**Background**

We supply builders of small cold-chamber die casting machines, who bolt our units on and sell them with the machine. After every shot both open die halves must be coated with release agent and blown dry. By hand this is slow, uneven and done close to a hot die. We need a spray robot for the top of the fixed platen, driven by a separate control cabinet.

**Goals**

- Spray both die halves in one visit, with at least six nozzles a side, each aimed 20° any way by hand and metered up to 0.5 l/min with all open.
- Put the middle of the spray 200 mm below the platen's top, or 330 mm for deep dies, and 330 to 500 mm in front of its die face.
- Lift the nozzles at least 650 mm clear, in under 1 s each way.
- Carry 5 kg of fluid and extra nozzles.
- Never drop when power fails, and survive an overrun at full speed.
- Let nozzles be changed with no pressure behind them.

**Constraints**

- 300 a year, at a middle price.
- Seat: 420 mm wide, 650 mm deep from the die face. M12 studs stand 25 and 127 mm behind that face, in pairs 110 to 210 mm apart.
- At most 700 mm wide, 1,500 mm above the platen and 320 kg.
- Supplies: 380 V three-phase, 1.75 kW; air at 5 bar through G3/4; agent at 4 bar through G1/2.
- Hot, wet mist, IP54, one cycle a minute on three shifts.
- Our trade is machine building, with cutting, machining and welding in house. The volume won't pay for moulds or press tools, and our tumbler takes nothing over 300 mm long.

## Design

**Keeping the nozzles square to the die**

The head has to go down between the die halves, spray both, and leave. That is one fast movement. The distance from the platen changes only with the die, so it can be a slow movement of its own.

A vertical ram would keep the head upright, but 650 mm of its guides would stand over the die in hot mist. A single swinging arm keeps its bearings back over the platen, but it turns the head with it: at 70° of swing the nozzles would point nearly at floor and ceiling, and a wrist would need a second servo. A six-axis robot solves that with four axes that I don't need. I choose a parallelogram: a driven link and a follower, both 735 mm between pivots, carrying a column that stays upright.

The arm works from 27.5° to 97.5° from upright. Lift is 735 × (cos 27.5° − cos 97.5°) = 748 mm. The follower's pivots lie 90 mm behind and 94 mm above the driven link's. At the bottom the two links are still 81 mm apart, measured square to them, so the parallelogram is far from folding flat. The loaded column hangs 163 mm ahead of its pivot: 30 kg × 9.81 × 0.163 m / 0.081 m is about 0.6 kN in the follower at rest, light work for its pairs of sealed 6005 bearings. At a cycle a minute on three shifts I prefer those to plain bushes, which gain play as they wear.

**What the arm has to lift and stop**

I estimate column and head at 25 kg. With 5 kg of payload and half the chain, 32 kg × 9.81 × 0.735 m is 231 N m with the arm level, and the links add about 40. I ignore the counterweight's help and take 270 N m.

A 750 W servo at 2,000 rpm gives 3.6 N m; through 81:1 at 80% that is 232 N m, too little. The 1.5 kW size gives 464 N m, and the cycloidal reducer limits that to 412 rated and 1,029 peak. Output speed is 2,000/81 rpm, or 148°/s. The moving inertia is about 20 kg m², and 28 with the servo's rotor, so the servo's rated torque alone reaches full speed in 2.58 × 28 / (464 − 270) = 0.37 s. A full swing then takes 70/148 + 0.37, or about 0.84 s.

The servo's 10 N m brake holds 810 N m at the arm, three times the load. If control is lost at full speed, the linkage brings 67 J, the rotor 27 and the fall about 26. Two polyurethane pads take these 120 J in 10 mm at 12 kN each. At a lever of 120 mm that is 2,900 N m. Each stop block has a 16 mm dowel, at 60 MPa in shear.

The driven link is 50 × 70 × 4 box section. Even if all 2,900 N m passed through it, its section modulus of 16,100 mm³ gives 180 MPa, under S235's yield of 235. It is clamped on a 50 mm shaft by a cast-iron cap that is also the counterweight and carries the stop ears. Two M16 screws at 90 kN each hold the cap, and both halves are keyed, because friction alone may not hold peak torque. Cap and root block are bored together under that clamp load, so they stay a marked pair.

**A slide that moves only for a new die**

Profile rails and a ball screw would be faster, but the screw would need a brake. Two 30 mm hardened rods with bronze bushings and a Tr24 × 5 screw do the job, and the screw's bronze nut locks by itself. A 200 W gearmotor moves the carriage its 260 mm at 23 mm/s. Its 2,500 N far exceeds the friction of a carriage that weighs about 1.9 kN.

The foot has 16 mm slots for the M12 studs. One pair, 127 mm behind the front edge, holds it. At the arm stop, with the weight left out, 2,900 N m / 0.127 m / 2 is 11.4 kN a stud. The foot is the weaker piece. With a front 260 mm wide, 108 × 20 mm of it would be left across that row of slots, a modulus of 7,200 mm³, and the same moment would give 403 MPa, over S235's yield. The weight behind the studs would take part of that off, perhaps not enough. So the foot is 380 mm wide over its whole length: that leaves 228 × 20 mm beside the slots, and 191 MPa. The rods are supported only at their ends. With the carriage at one end, the stop bends each to 2.82 kN × 311 mm = 877 N m, or 330 MPa. That is high even for a rare event, and the carriage's weight comes on top. It stays open: before release I must set it against the yield of the shaft's core, and make the rods thicker or support them along their length if that falls short. Then I will test it.

**Air and agent at the head**

Each die half gets a 392 mm manifold with twelve stations: six nozzles and six blanks, in two staggered rows. Every row needs an air, an agent and a pilot gallery. Drilling six holes 392 mm long is slow; 600 manifolds a year justify an extrusion with the galleries in it, milled only on its sealing faces. The column is also a slotted extrusion, 80 × 120, so it can be slid down between its cheeks for a deeper die.

A rubber diaphragm under each nozzle shuts the agent right at the outlet, so little is left to drip. A needle meters the agent, and a 12 mm brass ball aims the jet, 25° each way. Nozzle screws lie off centre, so a nozzle goes on one way only.

The valves ride in a cabinet on the carriage. Two 12 mm air hoses and six 8 mm hoses run from there through a closed, self-supporting chain and the hollow column. Loose hoses would hang near the die. A rubber seal closes the chain's anchor round the hoses, and what runs down the chain leaves by slots. If air pressure falls, a switch shuts the agent valves, while a check valve keeps pilot air on the diaphragms. A lockable dump valve with a gauge vents that trapped air before a nozzle is changed.

**Making 300 a year**

Most plates are laser-cut from S235, then machined for their holes, seats and edges. The links are welded from box section and bored afterwards, so weld shrinkage doesn't change their 735 mm. Covers and cabinet are 2 mm DC01, bent and welded where needed, and powder-coated; they are too long for the tumbler, so their exposed edges are broken by brushing. The counterweight's shape suits a sand casting. Pins and shaft are 42CrMo4, ground. The head's block, manifolds and nozzle bodies are anodised aluminium, and the anchor, which stays wet, is stainless.

**Putting it together and getting back in**

The slide is built up from its rear plate. The arm drive is assembled on a bench, where a torque wrench reaches the two M16 screws, and then set on the carriage plate by two dowels, one in a slot. Follower and second cheek follow, then column, head, anchor, chain and hood, with the hoses drawn in as their ways close. Motor cover and gearmotor go on last, so both come off the finished machine. The cable entry sits on its own shelf, so the cover slides off with the servo still wired.

**Against the brief**

- Nozzles: met, six a side, 25° of aim. Agent flow to be tested with all twelve open; I estimate 0.6 l/min each with six open, limited by the hose.
- Depth: met. The head reaches 237 mm as set, and 367 mm with the column 130 mm lower; stopping the arm 2.9° short gives 200 and 330 mm, and leaves 711 mm of lift. The chain's run at that setting is to be tested.
- Distance from the die face: met, 298 to 558 mm with the foot flush with it.
- Lift: met, 748 mm. Time: 0.84 s calculated, to be tested with 5 kg on board.
- Payload: met, 5 kg is in the 270 N m that the arm drive holds against 412 rated.
- Power failure: met by the brake and the self-locking screw. Overrun: to be tested, since the pads' stiffness is an estimate and the rods are highly stressed. A servo still driving at 1,029 N m would add 86 J over the pads' 10 mm, so its torque must be cut before the ears touch, even if the controller has failed.
- Nozzle change without pressure: met, once the cell's air is shut off. The agent galleries open to a return line, the air galleries empty through the nozzles, and the dump valve vents the pilot air.
- Seat: met, foot 380 × 583 mm, slots for studs 104 to 224 mm apart. Behind it, bed and gearmotor overhang to 1,035 mm from the die face, at least 12 mm above the platen's top, and the chain, higher up, to about 1.3 m. Whether that space is free is still to be asked of the buyer.
- Width: met, 624 mm from motor cover to manifold plugs. Height: met, 1,362 mm at the hood with the arm at its upper limit.
- Mass: about 283 kg estimated, to be weighed.
- Supplies: met for the G3/4 and G1/2 inlets. Ratings of 1.5 kW and 0.2 kW for the drives and about 50 W for valves and brake add up to 1.75 kW before the motors' losses, so the controller must never run both drives together; the draw with losses is to be measured.
- IP54 and three-shift life: to be tested.
- Price: not costed; the parts list has to be priced before release.

design.py (build123d, millimetres) builds the pieces and their assembly, and ends with product, the parts list, where each made piece names the folder of its shop programs. Its other words: bodies: what moves as one, the first standing still; joins: how the copies of a body hold; joints: a tree, each at 0 in the pose drawn; holds_by: the pair that keeps a setting, or hand, or load; stops: copies that meet at the end of a range; loops: pins that close a linkage; couples: gears, screws, belts and cables; cables: drawn only; order: each copy with the way it comes from, and how far; show: about six seconds of the product at work; stands: false if it is held, hung or bolted down; mounted: what a wall, door or bench holds; limp: a chain's hinge; edge: stands at a table's edge; part_of: the larger machine; yearly: how many are made in a year; spec: the ratings, loads, sizes and flows of such a product; drives: what moves each axis; tools: tool points with their payload; unit: two parts of one bought reducer or screw; tolerances: datums, sizes and fits that matter, by piece. Part 1 of 5:

FILE: design.py
"""Linkage servo sprayer for a die casting machine: a base slide, a swinging parallelogram and a twelve-nozzle head.

x runs along the arm shaft, y along the slide (the die lies toward -y), z up from the platen.
"""
from functools import cache
from math import acos, atan2, cos, degrees, dist, radians, sin, sqrt, tan

from build123d import *


SIDES = (-1, 1)
SHEET, BEND_R = 2, 2  # all covers
LEAD_IN = 0.5
EDGE_BREAK = 0.3  # comes off open edges: brushed on covers; milled or tumbled on plates and blocks, where it is left undrawn
PLAY = 0.02  # lies between a shaft or spigot and the seat that it slips into
PRESS = 0.02  # comes off the seat of a bearing that is pressed in
NIP = 0.25  # a pin ends so far short at each end, so that its screws clamp what it carries

# Metric screws: pitch, clearance hole, counterbore, cap and button head across, socket
PITCH = {3: 0.5, 4: 0.7, 5: 0.8, 6: 1, 8: 1.25, 10: 1.5, 12: 1.75, 16: 2}
CLEAR = {3: 3.4, 4: 4.5, 5: 5.5, 6: 6.6, 8: 9, 10: 11, 12: 13.5, 16: 17.5}
SINK = {4: 8, 5: 9.5, 6: 11, 8: 14, 10: 17.5, 16: 28}
HEAD = {3: 5.5, 4: 7, 5: 8.5, 6: 10, 8: 13, 10: 16, 12: 18, 16: 24}
BUTTON_HEAD = {3: 5.7, 4: 7.6, 5: 9.5, 8: 14}
SOCKET = {3: 2.5, 4: 3, 5: 4, 6: 5, 8: 6, 10: 8, 12: 10, 16: 14}
# Sealed ball bearings: bore, outside, width, inner ring's outside
BEARINGS = {6001: (12, 28, 8, 17.1), 7003: (17, 35, 10, 22.8), 6005: (25, 47, 12, 32), 6205: (25, 52, 15, 33.6)}
CLINCH = {5: (6.4, 8.7, 2), 6: (8.7, 11, 4)}  # self-clinching nuts: hole, body, height


def polar(r, angle):
    return r * cos(radians(angle)), r * sin(radians(angle))


def circle_of(r, count, start=0):
    return [polar(r, start + 360 * k / count) for k in range(count)]


def corners(a, b, centre=(0, 0)):
    return [(centre[0] + i * a, centre[1] + j * b) for i in SIDES for j in SIDES]


def along(origin, angle, ahead, aside=0):
    """The point that lies so far ahead of origin at that angle, and so far to the left."""
    (a, b), (c, d) = polar(ahead, angle), polar(aside, angle + 90)
    return origin[0] + a + c, origin[1] + b + d


# Foot plate and bed
FOOT_W, FOOT_T, FOOT_R, FOOT_FRONT, FOOT_REAR = 380, 20, 10, -505, 78
SLOT_ROWS, SLOT_X, SLOT_L, SLOT_W = (-480, -378), 82, 76, 16  # for the platen's M12 studs; the front row is spare
STUDS = [(s * 62, SLOT_ROWS[1]) for s in SIDES]
BED_T, BED_FRONT, BED_REAR = 16, -298, 216
BED_TOP = FOOT_T + BED_T
BED_ROW_X, BED_ROW = 166, [-267 + 90 * k for k in range(6)]
BED_HOLES = [(s * BED_ROW_X, y) for s in SIDES for y in BED_ROW]
BED_BOLTS = [(-BED_ROW_X, BED_ROW[1]), (BED_ROW_X, BED_ROW[0])]
BED_SCREWS = corners(47, 150, (0, -100))

# Slide
END_W, END_H, END_T = 286, 96, 22
END_TOP = FOOT_T + END_H
FRONT_SCREWS, REAR_SCREWS = ([(61 * k, BED_T / 2) for k in row] for row in (range(-2, 3), (-2, -1, 1, 2)))
ROD_D, ROD_X, ROD_Z, ROD_SEAT = 30, 92, 68, 5
ROD_UP = ROD_Z - FOOT_T
ROD_L = BED_REAR - BED_FRONT + 2 * ROD_SEAT
ROD_ENDS = [(s * ROD_X, ROD_UP) for s in SIDES]
BUFFER_D, BUFFER_L = 44, 15
BLOCK_W, BLOCK_L, BLOCK_H, BLOCK_RISE, BLOCK_HOLES = 78, 72, 59.5, 30, 58  # bushing block SCS30
BLOCK_Y = 76
BLOCKS = corners(ROD_X, BLOCK_Y)
BLOCK_SCREWS = [p for c in BLOCKS for p in corners(BLOCK_HOLES / 2, BLOCK_HOLES / 2, c)]
SLIDE_RANGE = [BED_FRONT + BUFFER_L + BLOCK_Y + BLOCK_L / 2, BED_REAR - BUFFER_L - BLOCK_Y - BLOCK_L / 2]
SCREW_D, SCREW_LEAD = 24, 5  # Tr24 x 5
NUT_D, NUT_L, NUT_FLANGE_D, NUT_FLANGE_T = 36, 34, 54, 10
NUT_SCREWS = circle_of(22.5, 4, 45)
BRACKET_W, BRACKET_T, BRACKET_DROP = 70, 30, 28
BRACKET_SCREWS = [(s * 26, 0) for s in SIDES]
STEADY_D, STEADY_L, STEADY_SCREWS = 52, 12, circle_of(20, 4)
THRUST_SEAT = 18  # depth of the screw's rear bearings in the end plate
THRUST_NIP = 0.5  # the cap stands so far off the plate, and so clamps outer rings that are 0.24 under their width
THRUST_CAP_T, THRUST_WAY, THRUST_SCREWS = 8, 29, circle_of(23, 4)
BELL_W, BELL_L, BELL_SCREWS = 100, 62, corners(30, 30)
BELL_Y = BED_REAR + END_T
COUPLING_D, COUPLING_BORE, COUPLING_FLAT, COUPLING_HUB, COUPLING_GAP = 30, 14, 6, 11, 13  # jaw coupling size 14
COUPLING_AT, SPIDER_T, SPIDER_ARM = 33.5, 10, 6  # its middle lies so far behind the end plate
COUPLING_SCREW_Z = -(COUPLING_GAP + COUPLING_HUB) / 2
GEARMOTOR_D, GEARMOTOR_L, GEARMOTOR_RATIO = 112, 230, 5
GEARMOTOR_PILOT, GEARMOTOR_FLANGE, GEARMOTOR_SCREWS = 56, 10, corners(43, 43)
LIMIT_SOCKET, LIMIT_NECK = (64, 30), 16
LIMIT_W, LIMIT_L, LIMIT_X = 14, 32, -44
LIMIT_LEAD = 5  # the nut bracket reaches a switch so far before the buffer
LIMITS = [(LIMIT_X, end + s * (BRACKET_T / 2 - LIMIT_LEAD)) for s, end in zip(SIDES, SLIDE_RANGE)]
LEAD_X, CLIP_R, CLIP_REACH, CLIP_Y = -60, 3.1, 9, (-110, -20, 70)  # the front switch's lead is clipped to the bed
CLIP_SCREWS = [(LEAD_X + CLIP_REACH, y) for y in CLIP_Y]
LIMIT_SCREWS = [(x, y + s * 10) for x, y in LIMITS for s in SIDES]
SLIDE_L = BED_REAR - BED_FRONT + 2 * END_T
SLIDE_MID = (BED_REAR + BED_FRONT) / 2
STRIP_Z, STRIP_H, STRIP_SCREW_Z, STRIP_SPARE_Z = 37, 49, (48, 76), (27, 104)
STRIP_SCREWS = [(s * (SLIDE_L - END_T) / 2, z) for s in SIDES for z in STRIP_SCREW_Z]
LID_W, LID_SCREW_X = 284, 95
LID_SCREWS = corners(LID_SCREW_X, (SLIDE_L - END_T) / 2)

# Carriage: the saddle passes under the slide's lid, the deck over it
DECK_W, DECK_T, DECK_FRONT, DECK_REAR = 324, 16, -115, 288
SADDLE_L, SADDLE_Z = 230, ROD_Z + BLOCK_RISE
BAR_W, BAR_H = 18, 12
BAR_X, BAR_SCREW_Y = (DECK_W - BAR_W) / 2, [55 * (k - 1.5) for k in range(4)]
BAR_END_Y = [s * 102 for s in SIDES]  # the left screws stand clear of the motor adapter
BAR_SCREWS = [(-BAR_X, y) for y in BAR_END_Y] + [(BAR_X, y) for y in BAR_SCREW_Y]
DECK_Z = SADDLE_Z + DECK_T + BAR_H
DECK_TOP = DECK_Z + DECK_T
SKIRT_H, SKIRT_SCREW_Y = 50, (-55, 233)
TRAY_HOLES = (-107, 0, 107)  # for a drip tray

# Linkage
SHAFT_Z, LINK_L, LEAN = 320, 735, 32.5
SWING = [-5, 65]
OFFSET = (90, 94)  # from each pivot of the drive link to the follower's
PIVOT_A = along((0, SHAFT_Z), 90 + LEAN, LINK_L)
PIVOT_B = (PIVOT_A[0] + OFFSET[0], PIVOT_A[1] + OFFSET[1])
PIVOT_C = (OFFSET[0], SHAFT_Z + OFFSET[1])
LINK_W = 50
DRIVE_DEPTH, DRIVE_WALL, FOLLOWER_DEPTH, FOLLOWER_WALL = 70, 4, 40, 3
LINK_VENT_D, FOLLOWER_VENT_Z = 5, 10  # each tube is vented for welding at its foot, away from the spray, and drains there
EYE_NECK, EYE_BORE, FOLLOWER_EYE_R = 45, 41, 33
ROOT_FRONT, ROOT_BACK, ROOT_H = 55, 50, 55  # the back clears the follower when the lower bumper is squeezed
# Two M16 of class 10.9, 90 kN each, seat the cap on the root block; the two are bored so, and stay a match-marked pair
CLAMP_SCREWS, CLAMP_GRIP, CLAMP_TAP = [(0, s * 37) for s in SIDES], 40, 28
DRIVE_TUBE_L, FOLLOWER_TUBE_L = LINK_L - ROOT_H - EYE_NECK, LINK_L - 2 * EYE_NECK
WEIGHT_W, WEIGHT_FLARE, WEIGHT_END, WEIGHT_BACK = 102, (-22, -62), -158, 10
WEIGHT_NECK, WEIGHT_SCOOP, WEIGHT_STOCK, WEIGHT_DRAFT, WEIGHT_FILLET = 48, (100, 106), 3, 1.5, 2  # both sides are scooped out to these radii, round the hub
WEIGHT_OUTLINE = [(ROOT_BACK, WEIGHT_STOCK), (2 - ROOT_FRONT, WEIGHT_STOCK), (-68, -9), (-68, -38), (-98, -37), (-115, -48), (-116, -84), (-110, -122), (-58, -147),
                  (-10, WEIGHT_END), (WEIGHT_BACK, -140), (WEIGHT_BACK, -80), (ROOT_BACK, -42)]
TRIM_HOLES, TRIM_TAP, TRIM_RUN_IN = (-13, -27), 11, 1  # for a trim weight; they start ahead of the neck, and cut through its fillet
PIN_D, PIN_TAP = 25, 18
CAP_D, CAP_T, CAP_SCREWS = 56, 7, circle_of(19.5, 4)

# Pedestal, measured from the arm shaft
CHEEK_X, CHEEK_T, CHEEK_REAR, CHEEK_TOP = 72, 22, 151, 137
CHEEK_OUT, CHEEK_FOOT = CHEEK_X + CHEEK_T, DECK_TOP - SHAFT_Z
CHEEK_SLOPE = [(-14, CHEEK_TOP), (DECK_FRONT, 64)]
CHEEK_OUTLINE = [(DECK_FRONT, CHEEK_FOOT), (CHEEK_REAR, CHEEK_FOOT), (CHEEK_REAR, CHEEK_TOP), *CHEEK_SLOPE]
CHEEK_SCREW_Y, CHEEK_DOWEL_Y = [54 * k for k in range(-1, 3)], (-88, 136)
DOWEL_D, DOWEL_L = 8, 24  # two are pressed half way into the drive cheek's foot
DOWEL_SLOT = (12, DOWEL_D + 0.1)  # the front dowel places the cheek; the rear one lies in a slot and only squares it
WINDOW_W, WINDOW_H, WINDOW_SILL = 30, 66, 12
PIN_SEAT = 6
TIE_W, TIE_H = 30, 14
TIE_AT = (CHEEK_REAR - TIE_W / 2, CHEEK_TOP - TIE_H / 2)
TIE_SCREWS = [(TIE_AT[0] + s * 7, TIE_AT[1]) for s in SIDES]
EYE_BOLT_Y = 32
# Half a degree beyond each limit, an ear on each side of the counterweight meets a bumper on the cheek. At full speed the linkage, payload,
# rotor and fall bring 120 J: the two bumpers take them in 10 mm with 12 kN each, and the arm stands at 70.3 degrees
EAR_ANGLE, EAR_T, EAR_L, EAR_GAP = -11, 24, 64, 2
STOP_LEVER, STOP_LEAD = 120, 0.5
BUMPER_W, BUMPER_L, BUMPER_T, BUMPER_FOOT, BUMPER_R = 60, 37, 16, 5, 4.5
STOP_W, STOP_L, STOP_T, STOP_SCREWS = 68, 28, BUMPER_T + EAR_GAP, [(s * 18, 0) for s in SIDES]
BUMPER_AT = (0, (STOP_L + BUMPER_L) / 2)
BUMPER_PLAY = 0.4  # room for the pad's scatter and for its polyurethane glue
STOP_PIN_D, STOP_PIN_L, STOP_SEAT = 16, 35, 18
ARM_SWITCHES = [polar(114, LEAN + arm + EAR_ANGLE - 90) for arm in (-1, 61)]  # home and lowered; they lie flush and read the left ear
CHEEK_SPARES = [(-97, -71), (-72, -71)]

# Arm drive: a size 40E cycloidal reducer and a 130 frame servo
REDUCER_D, REDUCER_PILOT, REDUCER_FLANGE, REDUCER_RATIO = 190, 160, 24, 81
REDUCER_SCREWS = circle_of(87.5, 16, 11.25)
OUTPUT_D, OUTPUT_PROUD, OUTPUT_SCREWS = 132, 14, circle_of(48, 8, 22.5)
ADAPTER_L, GREASE_Z = 56, 16
SERVO_W, SERVO_L, SERVO_PILOT, SERVO_SHAFT, SERVO_REACH, SERVO_FLANGE = 130, 215, 110, 22, 55, 14
SERVO_SCREWS = circle_of(72.5, 4, 45)
SERVO_X = -CHEEK_OUT - REDUCER_FLANGE - ADAPTER_L
SERVO_KEY, MAIN_KEY = (6, 6, 32), (14, 9, 40)  # DIN 6885 A
HUB_D, HUB_FACE, SHAFT_D = 125, OUTPUT_PROUD - CHEEK_OUT, 50
HUB_END, HUB_SPIGOT, HUB_RECESS = -LINK_W / 2 - 2, 3.4, 5  # an O-ring lies between spigot and recess
CLAMP_D, CLAMP_SHAFT_FIT, CLAMP_BORE_FIT = SHAFT_D + 0.03, "js5", "JS6"  # the seated cap squeezes the shaft
KEY_FLOOR, KEYWAY_TOP = SHAFT_D / 2 - 5.5, SHAFT_D / 2 + 3.8
BOSS_D, BOSS_PROUD, COVER_D, COVER_T, COVER_SCREWS = 84, 2, 114, 14, circle_of(49, 6, 30)
BOSS_FLOAT = 0.6  # the bearing cover finds the shaft's line before its screws are tightened

# Column and its cheeks
COLUMN_W, COLUMN_D, COLUMN_L, COLUMN_Z, GRID = 120, 80, 575, 585, 40  # slot 8 extrusion
# To suit the die, the column is slid in its slots: set 130 lower, the head's middle sinks to 367 under the platen's top
COLUMN_Y = PIVOT_A[0] - 163
CORES = corners(GRID, GRID / 2)
HOSE_WAY, AIR_X, AIR_WAY_D = (62, 34), 44, 16  # the air hoses run in the column's side chambers
AIR_WAYS = [(s * AIR_X, 0) for s in SIDES]
WING_T, WING_R, WING_FRONT, WING_TOP, WING_FOOT = 10, 45, -201, -16, -136  # measured from the drive link's pivot
WING_OUT = COLUMN_W / 2 + WING_T
WING_BOLT_Z = [33 * (k - 1.5) for k in range(4)]
WING_BARS = [(COLUMN_Y - PIVOT_A[0] + s * GRID / 2, (WING_TOP + WING_FOOT) / 2) for s in SIDES]
WING_BOLTS = [(y, z + k) for y, z in WING_BARS for k in WING_BOLT_Z]
SLOT_LIP, SLOT_DEPTH = 4, 12

# Spray head
FLANGE_W, FLANGE_T, FLANGE_SCREWS, FLANGE_SINK = 198, 12, corners(84, 26), (15, 5)
BLOCK_HEAD_W, HEAD_D, COLLAR_H, HEAD_H, WEB, HEAD_CHAMFER = 196, 78, 27, 131, 30, 4
LIP_HOLES = [(s * 28, 8 - HEAD_H) for s in SIDES]  # for a blow pipe
HEAD_TOP = COLUMN_Z - FLANGE_T - COLLAR_H
DRAIN_X, DRAIN_Z = 23, 8
MANIFOLD_L, MANIFOLD_H, MANIFOLD_T, MANIFOLD_DROP = 392, 95, (HEAD_D - WEB) / 2, 67
MANIFOLD_Z, RECESS_H = HEAD_TOP - MANIFOLD_DROP, MANIFOLD_H + 1  # the manifold's height stays as extruded
MANIFOLD_SCREWS, MANIFOLD_END_HOLES = [(x, 0) for x in (-60, 0, 60)], [(depth, z) for depth in (6, 18) for z in (-42, 0, 42)]
MANIFOLD_PIN, MANIFOLD_PIN_L, MANIFOLD_PIN_SEAT, MANIFOLD_PIN_HOLE = (80, 0), 12, 7, 4.2  # lets a manifold go on one way only
ROW_Z, STATION_PITCH, STAGGER, PORT = 24, 62, 10, 10
STATIONS = [(STATION_PITCH * (k - 2.5) - row * STAGGER, row * ROW_Z) for row in (1, -1) for k in range(6)]
NOZZLES, BLANKS = STATIONS[0:6:2] + STATIONS[7::2], STATIONS[1:6:2] + STATIONS[6::2]
GALLERY_D, SIDE_DEPTH, PILOT_DEPTH = 7, 16, 7
GALLERIES = [(depth, row * ROW_Z + z) for row in SIDES for depth, z in ((SIDE_DEPTH, PORT), (PILOT_DEPTH, 0), (SIDE_DEPTH, -PORT))]
RISER_D, RISER_Y, AIR_RISER_D, AIR_THREAD, FEED_D, FEED_SEAL = 9, 7.5, 12.5, 14, 6.5, (10.2, 1.2)
RISERS = {-11: (ROW_Z,), 11: (-ROW_Z,), 26: (ROW_Z - PORT, -ROW_Z - PORT)}  # two pilots and the agent
AIR_FEEDS = [(-AIR_X, row * ROW_Z + PORT) for row in SIDES]
FEEDS = AIR_FEEDS + [(x, z) for x, heights in RISERS.items() for z in heights]
STATION_SCREWS = [(-6, s * 13) for s in SIDES]  # off centre: a nozzle goes on one way only
AIR_PORT, AGENT_PORT, PORT_D, PORT_SEAL = (0, 12), (5, -12.5), 3, (6, 0.75)  # each port has an O-ring 4 x 1
BLANK_W, BLANK_T = 40, 12
# A diaphragm's rim, 2 wide, is squeezed a fifth. With O-rings and pressure that asks 0.8 kN of the screws' 5.4, so a nozzle seats on metal
DIAPHRAGM_D, DIAPHRAGM_T, NEST_D, NEST_DEPTH = 15, 1, 15.8, 0.8

# Nozzle: six air jets of 2 mm take 950 Nl/min, and leave 4.3 of the 5 bar in the gallery
NOZZLE_W, NOZZLE_H, NOZZLE_THREAD, NOZZLE_BORE, NOZZLE_SINK = 36, 19, 18, 7, (7.5, 6)
CHAMBER_D, CHAMBER_H, SEAT_D, SEAT_GAP, JET_D = 11, 4.5, 4.4, 0.5, 2
AIR_WAY_Z, AGENT_WAY_Z, CROSS_D, MIXER_Z = 9, 4, 3.3, 7.2
BALL_D, BALL_SEAT, BALL_HEEL, SWIVEL = 12, 8.5, 5.75, 25  # spout and heel are clear to 28 degrees
BALL_Z = NOZZLE_H - NOZZLE_BORE + sqrt(BALL_D**2 - BALL_SEAT**2) / 2
SPOUT_D, SPOUT_END, SPOUT_BORE = 4.5, 19, 2.5
NUT_FLATS, NUT_H, NUT_REACH = 16, 5.5, 4.5
NUT_CONE, NUT_LIP, NUT_MOUTH = 35, 9.4, 14
# The needle meters 0.4 l/min a turn, from shut to 1.4 l/min; it stands right open
NEEDLE_THREAD, NEEDLE_PITCH, NEEDLE_TURNS, NEEDLE_TIP, NEEDLE_CONE = 4, 0.5, 4, 0.6, 15
NEEDLE_SEAT, NEEDLE_SEAT_Z, NEEDLE_GLAND, NEEDLE_GLAND_H, NEEDLE_TAP = 1.5, 2, 5.8, 9.5, 5.5
NEEDLE_MOUTH, NEEDLE_MOUTH_H, NEEDLE_LEAD_IN = 6.5, 4.1, 0.3  # wider than the gland, so the O-ring passes the keeper's hole untouched
NEEDLE_WAIST, KEEPER_M, KEEPER_L, KEEPER_Z, KEEPER_PLAY = 3.4, 3, 10, 16.5, 0.1  # a set screw stands in the needle's waist, and ends its opening
NEEDLE_Z = NEEDLE_SEAT_Z - (NEEDLE_SEAT - NEEDLE_TIP) / 2 / tan(radians(NEEDLE_CONE)) + NEEDLE_TURNS * NEEDLE_PITCH
NEEDLE_NECK, NEEDLE_GROOVE, NEEDLE_LAND = 4.2, 1.4, 0.8  # the O-ring 4 x 1 lies between two collars, squeezed a fifth
NEEDLE_L, KNOB_D, KNOB_L = 33, 7, 8

# Hood, measured from the middle of the column's top
HOOD_W, HOOD_SIDE_T, HOOD_T, HOOD_SLOPE, HOOD_L, HOOD_CREASE, HOOD_REAR = 146, 8, 12, 49, 171, (-44, 41), 36
HOOD_Z, HOOD_IN = COLUMN_Z + COLUMN_L, HOOD_W - 2 * HOOD_SIDE_T
HOOD_HEEL = along(HOOD_CREASE, HOOD_SLOPE, 0, -HOOD_T)
HOOD_FRONT_SCREWS = [(s * 26, HOOD_T / 2) for s in SIDES]
HOOD_CHAIN_S, HOOD_PIVOT_S, HOOD_PLAY = (54, 74), 120, 0.4

# Closed cable chain; headings are measured from +y toward +z
CHAIN_PITCH, CHAIN_W, CHAIN_H, CHAIN_PIN, CHAIN_SOLE, CHAIN_SCREW_X = 60, 128, 40, 12, 22, 58
CHAIN_START, CHAIN_RISE = (460, 585), 51
CHAIN_END = along((COLUMN_Y + HOOD_CREASE[0], HOOD_Z + HOOD_CREASE[1]), HOOD_SLOPE, HOOD_PIVOT_S, -HOOD_T - CHAIN_SOLE)
CHAIN_FOOT_L, CHAIN_FOOT_SCREWS, CHAIN_HEAD_L, CHAIN_TAP = 85, (-65, -35), 75, 18
CHAIN_LOWER = [CHAIN_RISE + 1] * 5 + [60, 90]
CHAIN_UPPER = [125, 150] + [163] * 17 + [185, 210]


def chain_pivots(start, headings):
    pivots = [start]
    for heading in headings:
        pivots.append(along(pivots[-1], heading, CHAIN_PITCH))
    return pivots


def chain_headings():
    """The lower and the upper run, each turned as a whole until they meet at the knee."""
    bearing = lambda a, b: degrees(atan2(b[1] - a[1], b[0] - a[0]))
    low, high = (chain_pivots((0, 0), run)[-1] for run in (CHAIN_LOWER, CHAIN_UPPER))
    a, b, span = dist((0, 0), low), dist((0, 0), high), dist(CHAIN_START, CHAIN_END)
    rise = bearing(CHAIN_START, CHAIN_END) - degrees(acos((a * a + span * span - b * b) / (2 * a * span)))
    reach = bearing(along(CHAIN_START, rise, a), CHAIN_END)
    return [h + rise - bearing((0, 0), low) for h in CHAIN_LOWER] + [h + reach - bearing((0, 0), high) for h in CHAIN_UPPER]


HEADINGS = chain_headings()
CHAIN_PIVOTS = chain_pivots(CHAIN_START, HEADINGS)

# Motor cover, measured from the arm shaft
COVER_END, COVER_GAP = -424, 1
COVER_L = -CHEEK_X - COVER_END
COVER_REAR, COVER_TOP, COVER_FOOT = CHEEK_REAR + COVER_GAP, CHEEK_TOP + COVER_GAP, CHEEK_FOOT + COVER_GAP
COVER_INSIDE = [(DECK_FRONT, COVER_FOOT), (DECK_FRONT, CHEEK_SLOPE[1][1] + COVER_GAP), (CHEEK_SLOPE[0][0], COVER_TOP), (COVER_REAR, COVER_TOP), (COVER_REAR, COVER_FOOT)]
CLEAT_W, CLEAT_T, CLEAT_L, CLEAT_Z = 18, 8, 195, -54
CLEAT_Y, CLEAT_HOLES = (DECK_FRONT + CLEAT_W / 2, COVER_REAR - CLEAT_W / 2), [55 * (k - 1.5) for k in range(4)]
CLEAT_SCREWS = [(CLEAT_Y[0], CLEAT_Z + z) for z in CLEAT_HOLES]
CLEAT_PINS, CLEAT_PIN_HOLE, COVER_PIN_L = [s * 55 for s in SIDES], 8.5, 40  # the rear cleat slides on two pins, which carry the cover while its screws are out
COVER_PINS = [(CLEAT_Y[1], CLEAT_Z + z) for z in CLEAT_PINS]
PLATE_T, COVER_PLATE, COVER_PLATE_AT, PLATE_EDGE = 1, (342, 184), (-246, -68), 8
COVER_PLATE_SCREWS = corners(COVER_PLATE[0] / 2 - PLATE_EDGE, COVER_PLATE[1] / 2 - PLATE_EDGE, COVER_PLATE_AT)
ENTRY_AT, ENTRY_W, ENTRY_L, ENTRY_H, ENTRY_SCREW_Y = (-119, 82), 34, 60, 42, (-37, 51)
SHELF_Y, SHELF_L, SHELF_D, SHELF_DROP, SHELF_SCREWS = 80, 132, 54, 30, [(s * 25, -19) for s in SIDES]
COVER_NOTCH = (68, 120)  # round the eye bolt and the cable entry

# Valve cabinet, measured from the middle of its lower front edge
CABINET_Y, CABINET_D, CABINET_H, CABINET_LIP = 163, 257, 332, 22
FOAM_T, FOAM_GRIP, SEAL_GAP, SEAL_SPACER = 3, 0.5, 2, 9  # spacers let the screws squeeze the foam by a third
CABINET_IN, CABINET_TOP = DECK_W - 2 * SHEET, DECK_TOP + CABINET_H
RACK_W, RACK_H, RACK_T, RACK_FOOT, RACK_AT = 240, 284, 3, 94, (10, 25)
CABINET_SCREWS = corners(90, 27, (RACK_AT[0], 79))
JAMB_X, JAMB_HOLES = (DECK_W - CABINET_LIP - SHEET) / 2, [s * 51 for s in SIDES]
LIP_SCREWS = [(x, z) for x in (-130, 0, 130) for z in (13, CABINET_H - 13)]
DOOR_SCREWS = LIP_SCREWS + [(s * JAMB_X, CABINET_H / 2 + z) for s in SIDES for z in JAMB_HOLES]  # between them the foam bows the door by 0.1
CABINET_PLATE, CABINET_PLATE_AT = (200, 288), (122, 170)
CABINET_PLATE_SCREWS = corners(CABINET_PLATE[0] / 2 - PLATE_EDGE, CABINET_PLATE[1] / 2 - PLATE_EDGE, CABINET_PLATE_AT)
CABINET_DRAINS, VENT_D = [(s * 130, 230) for s in SIDES], 12  # for the pilot valves' exhaust and for a drain plug
CABINET_GLAND, GLAND_D, GLAND_L, GLAND_REACH, CONDUIT_D = (-104, 78), 25, 19, 9, 13
PORTS = {"air": (26.441, 1.814), "agent": (20.955, 1.814)}  # female G3/4 and G1/2, ISO 228
INLETS = {"air": (205, 140, 33), "agent": (115, 140, 26), "power": (110, 262, 40), "signal": (200, 262, 25),
          "dump": (45, 200, VENT_D), "return": (45, 46, VENT_D)}  # y, z, neck
HOSE_D, AIR_HOSE_D, PILOT_FEED_D, FEED_HOSES = 8, 12, 6, {"air": 16, "agent": 12}
SERVO_CABLE_D, SIGNAL_CABLE_D, COIL_CABLE_D, LEAD_D = 11, 9, 5, 4
ARM_CABLES = [((-3, 0), SERVO_CABLE_D), ((6, 3), LEAD_D), ((6, -3), LEAD_D)]  # as they lie in a three-hole gland
BANK_W, BANK_D, BANK_H, BANK_SIDE_PORT = 96, 44, 40, 28
BANKS, PILOT_AT = [(-62, 70), (62, 70)], (-62, 215)
BANK_SCREWS = [(x + s * 41, z) for x, z in (*BANKS, PILOT_AT) for s in SIDES]
BOARD_W, BOARD_H, BOARD_T, BOARD_AT, BOARD_LIFT = 100, 80, 1.6, (55, 234), 10
BOARD_HOLES = corners(BOARD_W / 2 - 5, BOARD_H / 2 - 5)
BOX_W, BOX_H, BOX_D, BOX_WALL, BOX_LID_T, BOX_SCREWS = 120, 100, 60, 3, 4, corners(54, 44)
BOX_GLAND_PITCH, BOX_GLAND_ROWS = 26, (26, 48)  # two staggered rows leave room for a socket spanner
BOX_GLANDS = [(BOX_GLAND_PITCH * (k - 3) / 2, BOX_GLAND_ROWS[k % 2]) for k in range(7)]
# Each cable of the board, in the order of the glands: its diameter, its gland's thread and its plug's place
BOX_CABLES = {"home": (LEAD_D, 12, (-33, 28)), "lowered": (LEAD_D, 12, (-15, 28)), "signal": (SIGNAL_CABLE_D, 16, (-13, -32)), "pressure": (LEAD_D, 12, (4, 28)),
              "agent": (COIL_CABLE_D, 12, (38, 20)), "air": (COIL_CABLE_D, 12, (40, 4)), "pilot": (COIL_CABLE_D, 12, (44, -16))}
BOX_GLAND_AT = dict(zip(BOX_CABLES, BOX_GLANDS))

# Chain anchor, on the cabinet's top
ANCHOR_IN, ANCHOR_FRONT, ANCHOR_H, ANCHOR_R, ANCHOR_LIP = 130, 280, 52, 38, 16
ANCHOR_Z, ANCHOR_MID, ANCHOR_BASE = CABINET_TOP + SEAL_GAP + SHEET, 338, (162, 144)
ANCHOR_WAY = (110, 96)  # through roof, seal and base; its cut edges stand clear of the air hoses
ANCHOR_SCREWS = corners(74, 60)
ANCHOR_HOLES = [(312, 22), (358, 26)]  # for the conduits
HOSE_LANES, AIR_LANES = [12 * (k - 2.5) for k in range(6)], [s * AIR_X for s in SIDES]  # the hoses lie side by side in the chain
# A welded bulkhead shuts the anchor under the chain's foot. The hoses cross it square, 30 above the floor, and what runs down the chain leaves by slots
BULKHEAD_AT, BULKHEAD_T, HOSE_PLAY = -98, 4, 0.6
ANCHOR_DRAIN, ANCHOR_DRAIN_X = (28, 6), (-44, 0, 44)
HOSE_SEAL, HOSE_SEAL_T, HOSE_GRIP, GLAND_PLATE_T = (124, 37), 8, 0.4, 3
GLAND_SPACER, GLAND_GAP, GLAND_SCREWS = 6, 7, [(x, s * 12) for x in (-55, 0, 55) for s in SIDES]  # the seal is squeezed an eighth
BACK_T, BACK_TOP = 4, 86
BACK_FOOT = (ANCHOR_Z - along(CHAIN_START, CHAIN_RISE, 0, -CHAIN_SOLE - BACK_T)[1]) / sin(radians(CHAIN_RISE))


# ---------------------------------------------------------------- features
UP, DOWN, RIGHT, LEFT, BACK, FRONT = Rot(0, 0, 0), Rot(180, 0, 0), Rot(0, 90, 0), Rot(0, -90, 0), Rot(-90, 0, 0), Rot(90, 0, 0)
HANGING, STANDING = (Align.CENTER, Align.CENTER, Align.MAX), (Align.CENTER, Align.CENTER, Align.MIN)


def at_z(z, spots, way=UP):
    return [Pos(x, y, z) * way for x, y in spots]


def at_y(y, spots, way):
    return [Pos(x, y, z) * way for x, z in spots]


def at_x(x, spots, way):
    return [Pos(x, y, z) * way for y, z in spots]


def both_x(x, spots):
    return at_x(-x, spots, LEFT) + at_x(x, spots, RIGHT)


def moved(spots, a, b):
    return [(p + a, q + b) for p, q in spots]


def sunk(m):
    """Depth of the counterbore that hides a socket head."""
    return m + 0.5


def drill(places, d, depth):
    with Locations(*places):
        Cylinder(d / 2, depth, align=HANGING, mode=Mode.SUBTRACT)


def tap(places, m, depth):
    """A blind thread; the tap drill runs three pitches further."""
    drill(places, m, depth)
    drill(places, round(m - PITCH[m] + 0.01, 1), depth + 3 * PITCH[m])


def counterbore(places, m, through, depth=None):
    drill(places, CLEAR[m], through)
    drill(places, SINK[m], depth or sunk(m))


def seat(places, d, depth):
    """A bored seat with its lead-in."""
    drill(places, d, depth)
    with Locations(*places):
        Cone(d / 2, d / 2 + LEAD_IN, LEAD_IN, align=HANGING, mode=Mode.SUBTRACT)


def block(x, y, z, mode=Mode.ADD):
    """A box between two values of x, of y and of z."""
    with Locations(tuple(sum(v) / 2 for v in (x, y, z))):
        Box(*(abs(b - a) for a, b in (x, y, z)), mode=mode)


def boss(places, d, length):
    with Locations(*places):
        Cylinder(d / 2, length, align=STANDING)


def span(size):
    return -size / 2, size / 2


def outline(points, radius=0, rounded=None):
    """A polygon; the corners listed in rounded, or all, get the radius."""
    with BuildSketch() as sketch:
        with BuildLine():
            Polyline(*points, close=True)
        make_face()
        if radius:
            fillet([v for v in sketch.vertices() if any(dist((v.X, v.Y), p) < 0.01 for p in rounded or points)], radius)
    return sketch.sketch


def lathe_section(profile, edge=LEAD_IN):
    """Half the section of a turned piece from (diameter, z) corners, counter-clockwise; square outside corners are chamfered."""
    points, out = [(d / 2, z) for d, z in profile], []
    for a, p, b in zip(points[-1:] + points, points, points[1:] + points[:1]):
        (ux, uy), (vx, vy) = (((q[0] - p[0]) / dist(p, q), (q[1] - p[1]) / dist(p, q)) for q in (a, b))
        square = ux * vy - uy * vx < -0.999 and p[0] > 0 and min(dist(p, a), dist(p, b)) > 2.2 * edge > 0
        out += [(p[0] + edge * ux, p[1] + edge * uy), (p[0] + edge * vx, p[1] + edge * vy)] if square else [p]
    return outline(out)


def turned(profile, edge=LEAD_IN, mode=Mode.ADD):
    revolve(Plane.XZ * lathe_section(profile, edge), Axis.Z, mode=mode)


def across(sketch, x0, x1, mode=Mode.ADD):
    """Extrudes a sketch in y and z from x0 to x1."""
    extrude(Plane.YZ.offset(x0) * sketch, x1 - x0, dir=(1, 0, 0), mode=mode)


def sheet_section(points, radii, thickness=SHEET):
    """Bent sheet: points run along one face, the metal lies to their left; radii are those of that face."""
    with BuildSketch() as sketch:
        with BuildLine():
            FilletPolyline(*points, radius=radii)
            offset(amount=thickness, side=Side.LEFT)
        make_face()
    return sketch.sketch


def flat_sheet(width, height, thickness=SHEET, radius=2, holes=(), d=CLEAR[4]):
    with BuildPart() as part:
        with BuildSketch():
            RectangleRounded(width, height, radius)
            if holes:
                with Locations(*holes):
                    Circle(d / 2, mode=Mode.SUBTRACT)
        extrude(amount=thickness)
    return part.part


def break_rim(*levels):
    """Breaks the outline's edge on a sheet's lower (0) or upper (-1) face."""
    chamfer([edge for level in levels for edge in faces().sort_by(Axis.Z)[level].outer_wire().edges()], EDGE_BREAK)


def panel(*sizes, **words):
    """A flat cover, its rim broken on both faces."""
    with BuildPart() as part:
        add(flat_sheet(*sizes, **words))
        break_rim(0, -1)
    return part.part


def window(z, size, depth, radius=8, at=(0, 0)):
    with BuildSketch(Plane.XY.offset(z)) as sketch:
        with Locations(at):
            RectangleRounded(*size, radius)
    extrude(sketch.sketch, -depth, mode=Mode.SUBTRACT)


# ---------------------------------------------------------------- base and slide
def make_foot_plate():
    half = [(FOOT_W / 2, FOOT_FRONT), (FOOT_W / 2, FOOT_REAR)]
    with BuildPart() as part:
        with BuildSketch():
            add(outline(half + [(-x, y) for x, y in reversed(half)], FOOT_R))
            with Locations(*[(s * SLOT_X, y) for s in SIDES for y in SLOT_ROWS]):
                SlotOverall(SLOT_L, SLOT_W, mode=Mode.SUBTRACT)
        extrude(amount=FOOT_T)
        drill(at_z(FOOT_T, [p for p in BED_HOLES if p[1] < FOOT_REAR]), 12, FOOT_T)
        drill(at_z(FOOT_T, BED_SCREWS), 8, FOOT_T)
    return part.part


def make_bed():
    with BuildPart() as part:
        block(span(FOOT_W), (BED_FRONT, BED_REAR), (0, BED_T))
        drill(at_z(BED_T, BED_HOLES), CLEAR[12], BED_T)
        drill(at_z(BED_T, BED_SCREWS), CLEAR[8], BED_T)
        tap(at_z(BED_T, LIMIT_SCREWS + CLIP_SCREWS), 3, 8)
        tap(at_y(BED_FRONT, FRONT_SCREWS, FRONT) + at_y(BED_REAR, REAR_SCREWS, BACK), 8, 20)
    return part.part


def end_plate(screw_row):
    """What both end plates share; the inner face lies at y = 0."""
    block(span(END_W), (-END_T, 0), (0, END_H))
    counterbore(at_y(-END_T, screw_row, FRONT), 8, END_T)
    counterbore(at_y(-END_T, ROD_ENDS, FRONT), 10, END_T)
    seat(at_y(0, ROD_ENDS, BACK), ROD_D + PLAY, ROD_SEAT)
    tap(both_x(END_W / 2, [(-END_T / 2, z - FOOT_T) for z in STRIP_SCREW_Z + STRIP_SPARE_Z]), 4, 8)
    tap(at_z(END_H, [(s * LID_SCREW_X, -END_T / 2) for s in SIDES]), 4, 8)


def make_front_plate():
    with BuildPart() as part:
        end_plate(FRONT_SCREWS)
        drill(at_y(0, moved(STEADY_SCREWS, 0, ROD_UP), BACK), 5, END_T)
    return part.part


def make_rear_plate():
    with BuildPart() as part:
        end_plate(REAR_SCREWS)
        seat(at_y(-END_T, [(0, ROD_UP)], FRONT), BEARINGS[7003][1], THRUST_SEAT)
        drill(at_y(0, [(0, ROD_UP)], BACK), THRUST_WAY, END_T)
        tap(at_y(-END_T, moved(THRUST_SCREWS, 0, ROD_UP), FRONT), 5, 14)
        drill(at_y(0, moved(BELL_SCREWS, 0, ROD_UP), BACK), 6, END_T)
        drill(at_y(0, [LIMIT_SOCKET], BACK), LIMIT_NECK, END_T)
    return part.part


ROD_PROFILE = [(0, 0), (ROD_D, 0), (ROD_D, ROD_L), (0, ROD_L)]


def make_guide_rod():
    with BuildPart() as part:
        turned(ROD_PROFILE)
        tap([Pos(0, 0, ROD_L), DOWN], 10, 22)
    return part.part


STEADY_SEAT, STEADY_FLOOR = BEARINGS[6001][1] - PRESS / 2, STEADY_L - BEARINGS[6001][2]
STEADY_PROFILE = [(23, 0), (STEADY_D, 0), (STEADY_D, STEADY_L), (STEADY_SEAT, STEADY_L), (STEADY_SEAT, STEADY_FLOOR), (23, STEADY_FLOOR)]


def make_screw_steady():
    """Housing of the lead screw's front bearing."""
    with BuildPart() as part:
        turned(STEADY_PROFILE)
        drill(at_z(STEADY_L, STEADY_SCREWS), CLEAR[5], STEADY_L)
    return part.part


THRUST_BORE, THRUST_LIP, THRUST_EDGE = BEARINGS[7003][1] + PLAY, 2 * BEARINGS[7003][2] - THRUST_SEAT - THRUST_NIP, 0.3
THRUST_CAP_PROFILE = [(THRUST_BORE, 0), (GEARMOTOR_PILOT - 2 * PLAY, 0), (GEARMOTOR_PILOT - 2 * PLAY, THRUST_CAP_T), (THRUST_WAY, THRUST_CAP_T), (THRUST_WAY, THRUST_LIP),
                      (THRUST_BORE, THRUST_LIP)]


def make_thrust_cap():
    """Centres on the rear bearing, and clamps the pair's outer rings against the floor of their seat."""
    with BuildPart() as part:
        turned(THRUST_CAP_PROFILE, THRUST_EDGE)
        drill(at_z(THRUST_CAP_T, THRUST_SCREWS), CLEAR[5], THRUST_CAP_T)
    return part.part


def make_motor_bell():
    """One bore takes the thrust cap and the gearmotor's pilot. It lies flat on the rear plate by screws of its own, so the gearmotor comes off by itself."""
    with BuildPart() as part:
        Box(BELL_W, BELL_W, BELL_L, align=STANDING)
        seat([DOWN, Pos(0, 0, BELL_L)], GEARMOTOR_PILOT, BELL_L)
        counterbore(at_z(BELL_L, BELL_SCREWS), 6, BELL_L)
        tap(at_z(BELL_L, GEARMOTOR_SCREWS), 6, 17)
    return part.part


def make_nut_bracket():
    with BuildPart() as part:
        block(span(BRACKET_W), span(BRACKET_T), (-BRACKET_DROP, BLOCK_RISE))
        seat(at_y(-BRACKET_T / 2, [(0, 0)], FRONT), NUT_D, BRACKET_T)
        tap(at_y(-BRACKET_T / 2, NUT_SCREWS, FRONT), 5, 12)
        tap(at_z(BLOCK_RISE, BRACKET_SCREWS), 8, 15)
    return part.part


def make_saddle():
    with BuildPart() as part:
        Box(DECK_W, SADDLE_L, DECK_T, align=STANDING)
        counterbore(at_z(DECK_T, BLOCK_SCREWS + BRACKET_SCREWS), 8, DECK_T)
        drill(at_z(DECK_T, BAR_SCREWS), 8, DECK_T)
    return part.part


def make_spacer_bar():
    with BuildPart() as part:
        Box(BAR_W, SADDLE_L, BAR_H, align=STANDING)
        drill(at_z(BAR_H, [(0, y) for y in BAR_SCREW_Y + BAR_END_Y]), CLEAR[8], BAR_H)
    return part.part


CHEEK_MID = CHEEK_X + CHEEK_T / 2
LEFT_FEET, RIGHT_FEET = ([(s * CHEEK_MID, y) for y in CHEEK_SCREW_Y] for s in SIDES)
DOWELS = [(-CHEEK_MID, y) for y in CHEEK_DOWEL_Y]


def make_carriage_plate():
    with BuildPart() as part:
        block(span(DECK_W), (DECK_FRONT, DECK_REAR), (0, DECK_T))
        counterbore(at_z(DECK_T, BAR_SCREWS), 8, DECK_T)
        counterbore(at_z(0, LEFT_FEET, DOWN), 10, DECK_T)
        drill(at_z(DECK_T, RIGHT_FEET), 10, DECK_T)
        seat(at_z(DECK_T, DOWELS[:1]), DOWEL_D + PLAY, DECK_T)
        with BuildSketch():
            with Locations(DOWELS[1]):
                SlotOverall(*DOWEL_SLOT, rotation=90)
        extrude(amount=DECK_T, mode=Mode.SUBTRACT)
        chamfer(part.edges(Select.LAST).group_by(Axis.Z)[-1], LEAD_IN)
        counterbore(at_z(0, moved(CABINET_SCREWS, 0, CABINET_Y), DOWN), 6, DECK_T)
        tap(both_x(DECK_W / 2, [(y, DECK_T / 2) for y in SKIRT_SCREW_Y]), 4, 8)
        tap(at_y(DECK_FRONT, [(x, DECK_T / 2) for x in TRAY_HOLES], FRONT), 4, 8)
    return part.part


def make_slide_lid():
    return panel(LID_W, SLIDE_L, holes=LID_SCREWS)


def make_side_strip():
    return panel(SLIDE_L, STRIP_H, holes=moved(STRIP_SCREWS, 0, -STRIP_Z - STRIP_H / 2))


DECK_MID = (DECK_FRONT + DECK_REAR) / 2


def make_skirt():
    return panel(DECK_REAR - DECK_FRONT, SKIRT_H, holes=[(y - DECK_MID, (SKIRT_H - DECK_T) / 2) for y in SKIRT_SCREW_Y])


# ---------------------------------------------------------------- pedestal and arm drive
def stop_places(side, x=0):
    """The upper and the lower stop of a cheek, from the arm shaft: z leaves the inner face, y points to the ear."""
    reach = EAR_T / 2 + BUMPER_L + STOP_L / 2
    return [Rot(LEAN + limit + end * STOP_LEAD + EAR_ANGLE, 0, 0) * Plane((x, end * reach, -STOP_LEVER), (0, 0, -end * side), (-side, 0, 0)).location
            for end, limit in zip(SIDES, SWING)]


def pedestal_cheek(side):
    """What both cheeks share; the origin lies on the arm shaft, in the inner face."""
    out, inward, outward = side * CHEEK_T, *((RIGHT, LEFT) if side < 0 else (LEFT, RIGHT))
    across(outline(CHEEK_OUTLINE, 3, CHEEK_OUTLINE[2:]), min(0, out), max(0, out))
    seat(at_x(0, [OFFSET], inward), PIN_D, PIN_SEAT)
    counterbore(at_x(out, [OFFSET], outward), 8, CHEEK_T)
    counterbore(at_x(out, TIE_SCREWS, outward), 5, CHEEK_T)
    tap(at_z(CHEEK_TOP, [(out / 2, EYE_BOLT_Y)]), 8, 16)
    seat(stop_places(side), STOP_PIN_D, STOP_SEAT)
    tap(on_each(stop_places(side), at_z(0, STOP_SCREWS)), 8, 13)


def make_drive_cheek():
    with BuildPart() as part:
        pedestal_cheek(-1)
        seat(at_x(-CHEEK_T, [(0, 0)], LEFT), REDUCER_PILOT + PLAY, 10)
        drill(at_x(0, [(0, 0)], RIGHT), OUTPUT_D + 6, CHEEK_T)
        counterbore(at_x(0, REDUCER_SCREWS, RIGHT), 8, CHEEK_T)
        counterbore(at_x(0, CLEAT_SCREWS, RIGHT), 6, CHEEK_T)
        drill(at_x(0, COVER_PINS, RIGHT), 8, CHEEK_T)
        tap(at_x(-CHEEK_T, moved(SHELF_SCREWS, SHELF_Y, CHEEK_TOP), LEFT), 5, 10)
        tap(at_x(0, CHEEK_SPARES, RIGHT), 4, 8)
        drill(at_x(0, ARM_SWITCHES, RIGHT), 12, CHEEK_T)  # M12 x 1
        tap(at_z(CHEEK_FOOT, [(-CHEEK_T / 2, y) for y in CHEEK_SCREW_Y], DOWN), 10, 17)
        drill(at_z(CHEEK_FOOT, [(-CHEEK_T / 2, y) for y in CHEEK_DOWEL_Y], DOWN), DOWEL_D, DOWEL_L / 2 + 2)
        tap(at_y(DECK_FRONT, moved(COVER_PLATE_SCREWS[2:], CHEEK_X, 0), FRONT), 4, 7)
    return part.part


def make_bearing_cheek():
    sill = CHEEK_FOOT + WINDOW_SILL
    with BuildPart() as part:
        pedestal_cheek(1)
        seat(at_x(CHEEK_T, [(0, 0)], RIGHT), BOSS_D, CHEEK_T)
        drill(at_x(CHEEK_T, COVER_SCREWS, RIGHT), 6, CHEEK_T)
        with BuildSketch(Plane.YZ):
            with Locations(*[(y, sill + WINDOW_H / 2) for y in CHEEK_SCREW_Y]):
                RectangleRounded(WINDOW_W, WINDOW_H, 4.5)
        extrude(amount=CHEEK_T, mode=Mode.SUBTRACT)
        drill(at_z(sill, [(CHEEK_T / 2, y) for y in CHEEK_SCREW_Y]), CLEAR[10], WINDOW_SILL)
    return part.part

def make_stop_block():
    """Backs a bumper. Screwed flat on the cheek, it loads its pin in shear: 60 MPa at 12 kN, and 200 at most on the mouth of the seat."""
    with BuildPart() as part:
        block(span(STOP_W), (-STOP_L / 2, STOP_L / 2 + BUMPER_FOOT), (0, STOP_T))
        chamfer(part.edges().filter_by(Axis.Z).group_by(Axis.Y)[0], 8)
        window(STOP_T, (BUMPER_W + BUMPER_PLAY, BUMPER_L), STOP_T, BUMPER_R, BUMPER_AT)
        seat([DOWN], STOP_PIN_D + PLAY, STOP_T)
        counterbore(at_z(STOP_T, STOP_SCREWS), 8, STOP_T)
    return part.part


def make_tie_bar():
    with BuildPart() as part:
        Box(2 * CHEEK_X, TIE_W, TIE_H)
        tap(both_x(CHEEK_X, moved(TIE_SCREWS, -TIE_AT[0], -TIE_AT[1])), 5, 11)
    return part.part


ADAPTER_PROFILE = [(SERVO_PILOT + 3.2, 0), (REDUCER_D, 0), (REDUCER_D, ADAPTER_L), (REDUCER_PILOT + 4, ADAPTER_L), (REDUCER_PILOT + 4, ADAPTER_L - 3.3),
                   (REDUCER_PILOT + PLAY, ADAPTER_L - 3.3), (REDUCER_PILOT + PLAY, 32), (OUTPUT_D + 4, 32), (OUTPUT_D + 4, 26), (SERVO_PILOT + PLAY, 26),
                   (SERVO_PILOT + PLAY, 2.6), (SERVO_PILOT + 3.2, 2.6)]


GREASE_PORTS = both_x(REDUCER_D / 2, [(0, GREASE_Z)])


def make_motor_adapter():
    """Takes the pilots of servo and reducer, each with an O-ring in its mouth; the reducer is filled and drained through it."""
    with BuildPart() as part:
        turned(ADAPTER_PROFILE)
        tap(at_z(ADAPTER_L, REDUCER_SCREWS), 8, 15)
        tap(at_z(0, SERVO_SCREWS, DOWN), 8, 14)
        drill(GREASE_PORTS, 7, (REDUCER_D - SERVO_PILOT) / 2 + 1)
        drill(GREASE_PORTS, 8, 11)  # M8 x 1
    return part.part


JOURNAL_D, JOURNAL_END = BEARINGS[6205][0], CHEEK_X + BEARINGS[6205][2]
SHAFT_PROFILE = [(0, HUB_FACE - HUB_SPIGOT), (SHAFT_D - PLAY, HUB_FACE - HUB_SPIGOT), (SHAFT_D - PLAY, HUB_FACE), (HUB_D, HUB_FACE), (HUB_D, HUB_END), (60, HUB_END),
                 (60, -LINK_W / 2), (CLAMP_D, -LINK_W / 2), (CLAMP_D, LINK_W / 2 + 3), (45, LINK_W / 2 + 3), (45, CHEEK_X - 4), (32, CHEEK_X - 4), (32, CHEEK_X),
                 (JOURNAL_D + 0.01, CHEEK_X), (JOURNAL_D + 0.01, JOURNAL_END), (0, JOURNAL_END)]


def key_slot(key, floor, z=0, mode=Mode.SUBTRACT, side=-1):
    """A DIN 6885 A key along z, on the -x or +x side of a shaft."""
    width, height, length = key
    with BuildSketch(Plane((side * floor, 0, z), x_dir=(0, 0, 1), z_dir=(side, 0, 0))) as sketch:
        SlotOverall(length, width)
    extrude(sketch.sketch, height, mode=mode)


def make_main_shaft():
    with BuildPart() as part:
        turned(SHAFT_PROFILE)
        counterbore(at_z(HUB_END, OUTPUT_SCREWS), 10, HUB_END - HUB_FACE)
        for side in SIDES:  # for root block and counterweight
            key_slot(MAIN_KEY, KEY_FLOOR, side=side)
    return part.part


BOSS_END, BOSS_FLOOR = -CHEEK_T - BOSS_PROUD, BEARINGS[6205][2] - CHEEK_T + 0.5
BEARING_COVER_PROFILE = [(BEARINGS[6205][1] + PLAY, BOSS_END), (BOSS_D - BOSS_FLOAT, BOSS_END), (BOSS_D - BOSS_FLOAT, 0), (COVER_D, 0), (COVER_D, COVER_T - 1.5), (COVER_D - 3, COVER_T),
                         (0, COVER_T), (0, 2), (45, 2), (45, BOSS_FLOOR), (BEARINGS[6205][1] + PLAY, BOSS_FLOOR)]


def make_bearing_cover():
    """Holds the main shaft's floating outboard bearing, and is centred by it."""
    with BuildPart() as part:
        turned(BEARING_COVER_PROFILE)
        counterbore(at_z(COVER_T, circle_of(dist((0, 0), COVER_SCREWS[0]), len(COVER_SCREWS))), 6, COVER_T)
    return part.part


# ---------------------------------------------------------------- links; they are built upright, the front toward -y
def keyed_half_bore():
    drill(at_x(LINK_W / 2, [(0, 0)], RIGHT), SHAFT_D, LINK_W)
    block(span(LINK_W), span(MAIN_KEY[0]), span(2 * KEYWAY_TOP), Mode.SUBTRACT)


def make_root_block():
    half = lambda reach: [(reach, 0), (reach, ROOT_H - 13), (DRIVE_DEPTH / 2 + 5, ROOT_H)]
    with BuildPart() as part:
        across(outline(half(ROOT_BACK) + [(-y, z) for y, z in reversed(half(ROOT_FRONT))]), *span(LINK_W))
        keyed_half_bore()
        tap(at_z(0, CLAMP_SCREWS, DOWN), 16, CLAMP_TAP)
        drill(at_z(ROOT_H, [(0, 0)]), LINK_VENT_D, ROOT_H - KEYWAY_TOP)  # the tube's vent, into the keyway
    return part.part


def counterweight_casting():
    """Parted at x = 0, with stock on the split face."""
    flare = [(WEIGHT_NECK / 2, 10), (WEIGHT_NECK / 2, WEIGHT_FLARE[0]), (WEIGHT_W / 2, WEIGHT_FLARE[1]), (WEIGHT_W / 2, WEIGHT_END - 10)]
    with BuildPart() as part:
        extrude(Plane.YZ * outline(WEIGHT_OUTLINE, 8, WEIGHT_OUTLINE[2:]), WEIGHT_W / 2 + 1, dir=(1, 0, 0), taper=WEIGHT_DRAFT)
        extrude(Plane.XZ * outline([*flare, (0, WEIGHT_END - 10), (0, 10)], 12, flare[1:3]), -WEIGHT_END, both=True, mode=Mode.INTERSECT)
        with Locations(Pos(WEIGHT_NECK / 2, 0, 0) * RIGHT):
            Cone(*WEIGHT_SCOOP, WEIGHT_NECK, align=STANDING, mode=Mode.SUBTRACT)
        with BuildSketch(Plane.YZ.offset(CHEEK_X - EAR_GAP)):  # the ear
            with Locations(Rot(0, 0, EAR_ANGLE) * Pos(0, -STOP_LEVER)):
                RectangleRounded(EAR_T, EAR_L, 3)
        extrude(amount=EAR_GAP - CHEEK_X, taper=-WEIGHT_DRAFT)
        fillet([*part.edges(Select.NEW), *part.edges().filter_by(GeomType.CIRCLE).filter_by(lambda edge: abs(edge.radius - WEIGHT_SCOOP[0]) < 0.01)], WEIGHT_FILLET)
        mirror(about=Plane.YZ)
    return part.part


def make_counterweight():
    """The cap that clamps the drive link on the main shaft, seated and keyed."""
    with BuildPart() as part:
        add(counterweight_casting())
        block(span(WEIGHT_W), span(4 * ROOT_FRONT), (0, 2 * WEIGHT_STOCK), Mode.SUBTRACT)
        keyed_half_bore()
        counterbore(at_z(WEIGHT_END, CLAMP_SCREWS, DOWN), 16, -WEIGHT_END, -WEIGHT_END - CLAMP_GRIP)
        tap(at_y(WEIGHT_OUTLINE[2][0] - TRIM_RUN_IN, [(0, z) for z in TRIM_HOLES], FRONT), 10, TRIM_RUN_IN + TRIM_TAP)
    return part.part


def link_tube(depth, wall, length):
    with BuildPart() as part:
        with BuildSketch():
            RectangleRounded(LINK_W, depth, 1.5 * wall)
            RectangleRounded(LINK_W - 2 * wall, depth - 2 * wall, 0.5 * wall, mode=Mode.SUBTRACT)
        extrude(amount=length)
    return part.part


def make_drive_tube():
    return link_tube(DRIVE_DEPTH, DRIVE_WALL, DRIVE_TUBE_L)


def make_follower_tube():
    with BuildPart() as part:
        add(link_tube(FOLLOWER_DEPTH, FOLLOWER_WALL, FOLLOWER_TUBE_L))
        drill(at_y(-FOLLOWER_DEPTH / 2, [(0, FOLLOWER_VENT_Z)], FRONT), LINK_VENT_D, FOLLOWER_WALL)  # vent in the underside
    return part.part


EYE_SEAT = (BEARINGS[6005][1] - PRESS, BEARINGS[6005][2])


def link_eye(radius, neck):
    """Two 6005 seats against a shoulder, with a flat for the tube."""
    with BuildPart() as part:
        with BuildSketch(Plane.YZ):
            Circle(radius)
            Polygon((-radius, 0), (-neck / 2, -EYE_NECK), (neck / 2, -EYE_NECK), (radius, 0), align=None)
        extrude(amount=LINK_W / 2, both=True)
        drill(at_x(LINK_W / 2, [(0, 0)], RIGHT), EYE_BORE, LINK_W)
        seat(both_x(LINK_W / 2, [(0, 0)]), *EYE_SEAT)
    return part.part


def make_drive_eye():
    return link_eye(DRIVE_DEPTH / 2, DRIVE_DEPTH)


def make_follower_eye():
    return link_eye(FOLLOWER_EYE_R, FOLLOWER_DEPTH + 10)


def pin_profile(half):
    return [(0, -half), (PIN_D - PLAY, -half), (PIN_D - PLAY, half), (0, half)]


def pin(half):
    with BuildPart() as part:
        turned(pin_profile(half))
        tap([Pos(0, 0, half), Pos(0, 0, -half) * DOWN], 8, PIN_TAP)
    return part.part


def make_upper_pin():
    return pin(WING_OUT - NIP)


def make_base_pin():
    return pin(CHEEK_X + PIN_SEAT - NIP)


SPACER_BORE, SPACER_NOSE = PIN_D + 0.1, BEARINGS[6005][3] - 1
SLEEVE_HALF = LINK_W / 2 - BEARINGS[6005][2]
SLEEVE_PROFILE = [(SPACER_BORE, -SLEEVE_HALF), (SPACER_NOSE, -SLEEVE_HALF), (SPACER_NOSE, SLEEVE_HALF), (SPACER_BORE, SLEEVE_HALF)]


def spacer_profile(reach):
    """Its nose bears on the inner ring, its disc shields the bearing from spray."""
    length = reach - LINK_W / 2
    return [(SPACER_BORE, 0), (SPACER_NOSE, 0), (SPACER_NOSE, 1), (62, 1), (62, 5), (38, 5), (38, length), (SPACER_BORE, length)]


def plain_turned(profile, edge=LEAD_IN):
    with BuildPart() as part:
        turned(profile, edge)
    return part.part


def make_pivot_sleeve():
    return plain_turned(SLEEVE_PROFILE)


def make_upper_spacer():
    return plain_turned(spacer_profile(COLUMN_W / 2))


def make_base_spacer():
    return plain_turned(spacer_profile(CHEEK_X))


CAP_PROFILE = [(CLEAR[8], 0), (CAP_D, 0), (CAP_D, CAP_T), (CLEAR[8], CAP_T)]


def make_pivot_cap():
    with BuildPart() as part:
        turned(CAP_PROFILE)
        drill(at_z(CAP_T, CAP_SCREWS), CLEAR[6], CAP_T)
    return part.part
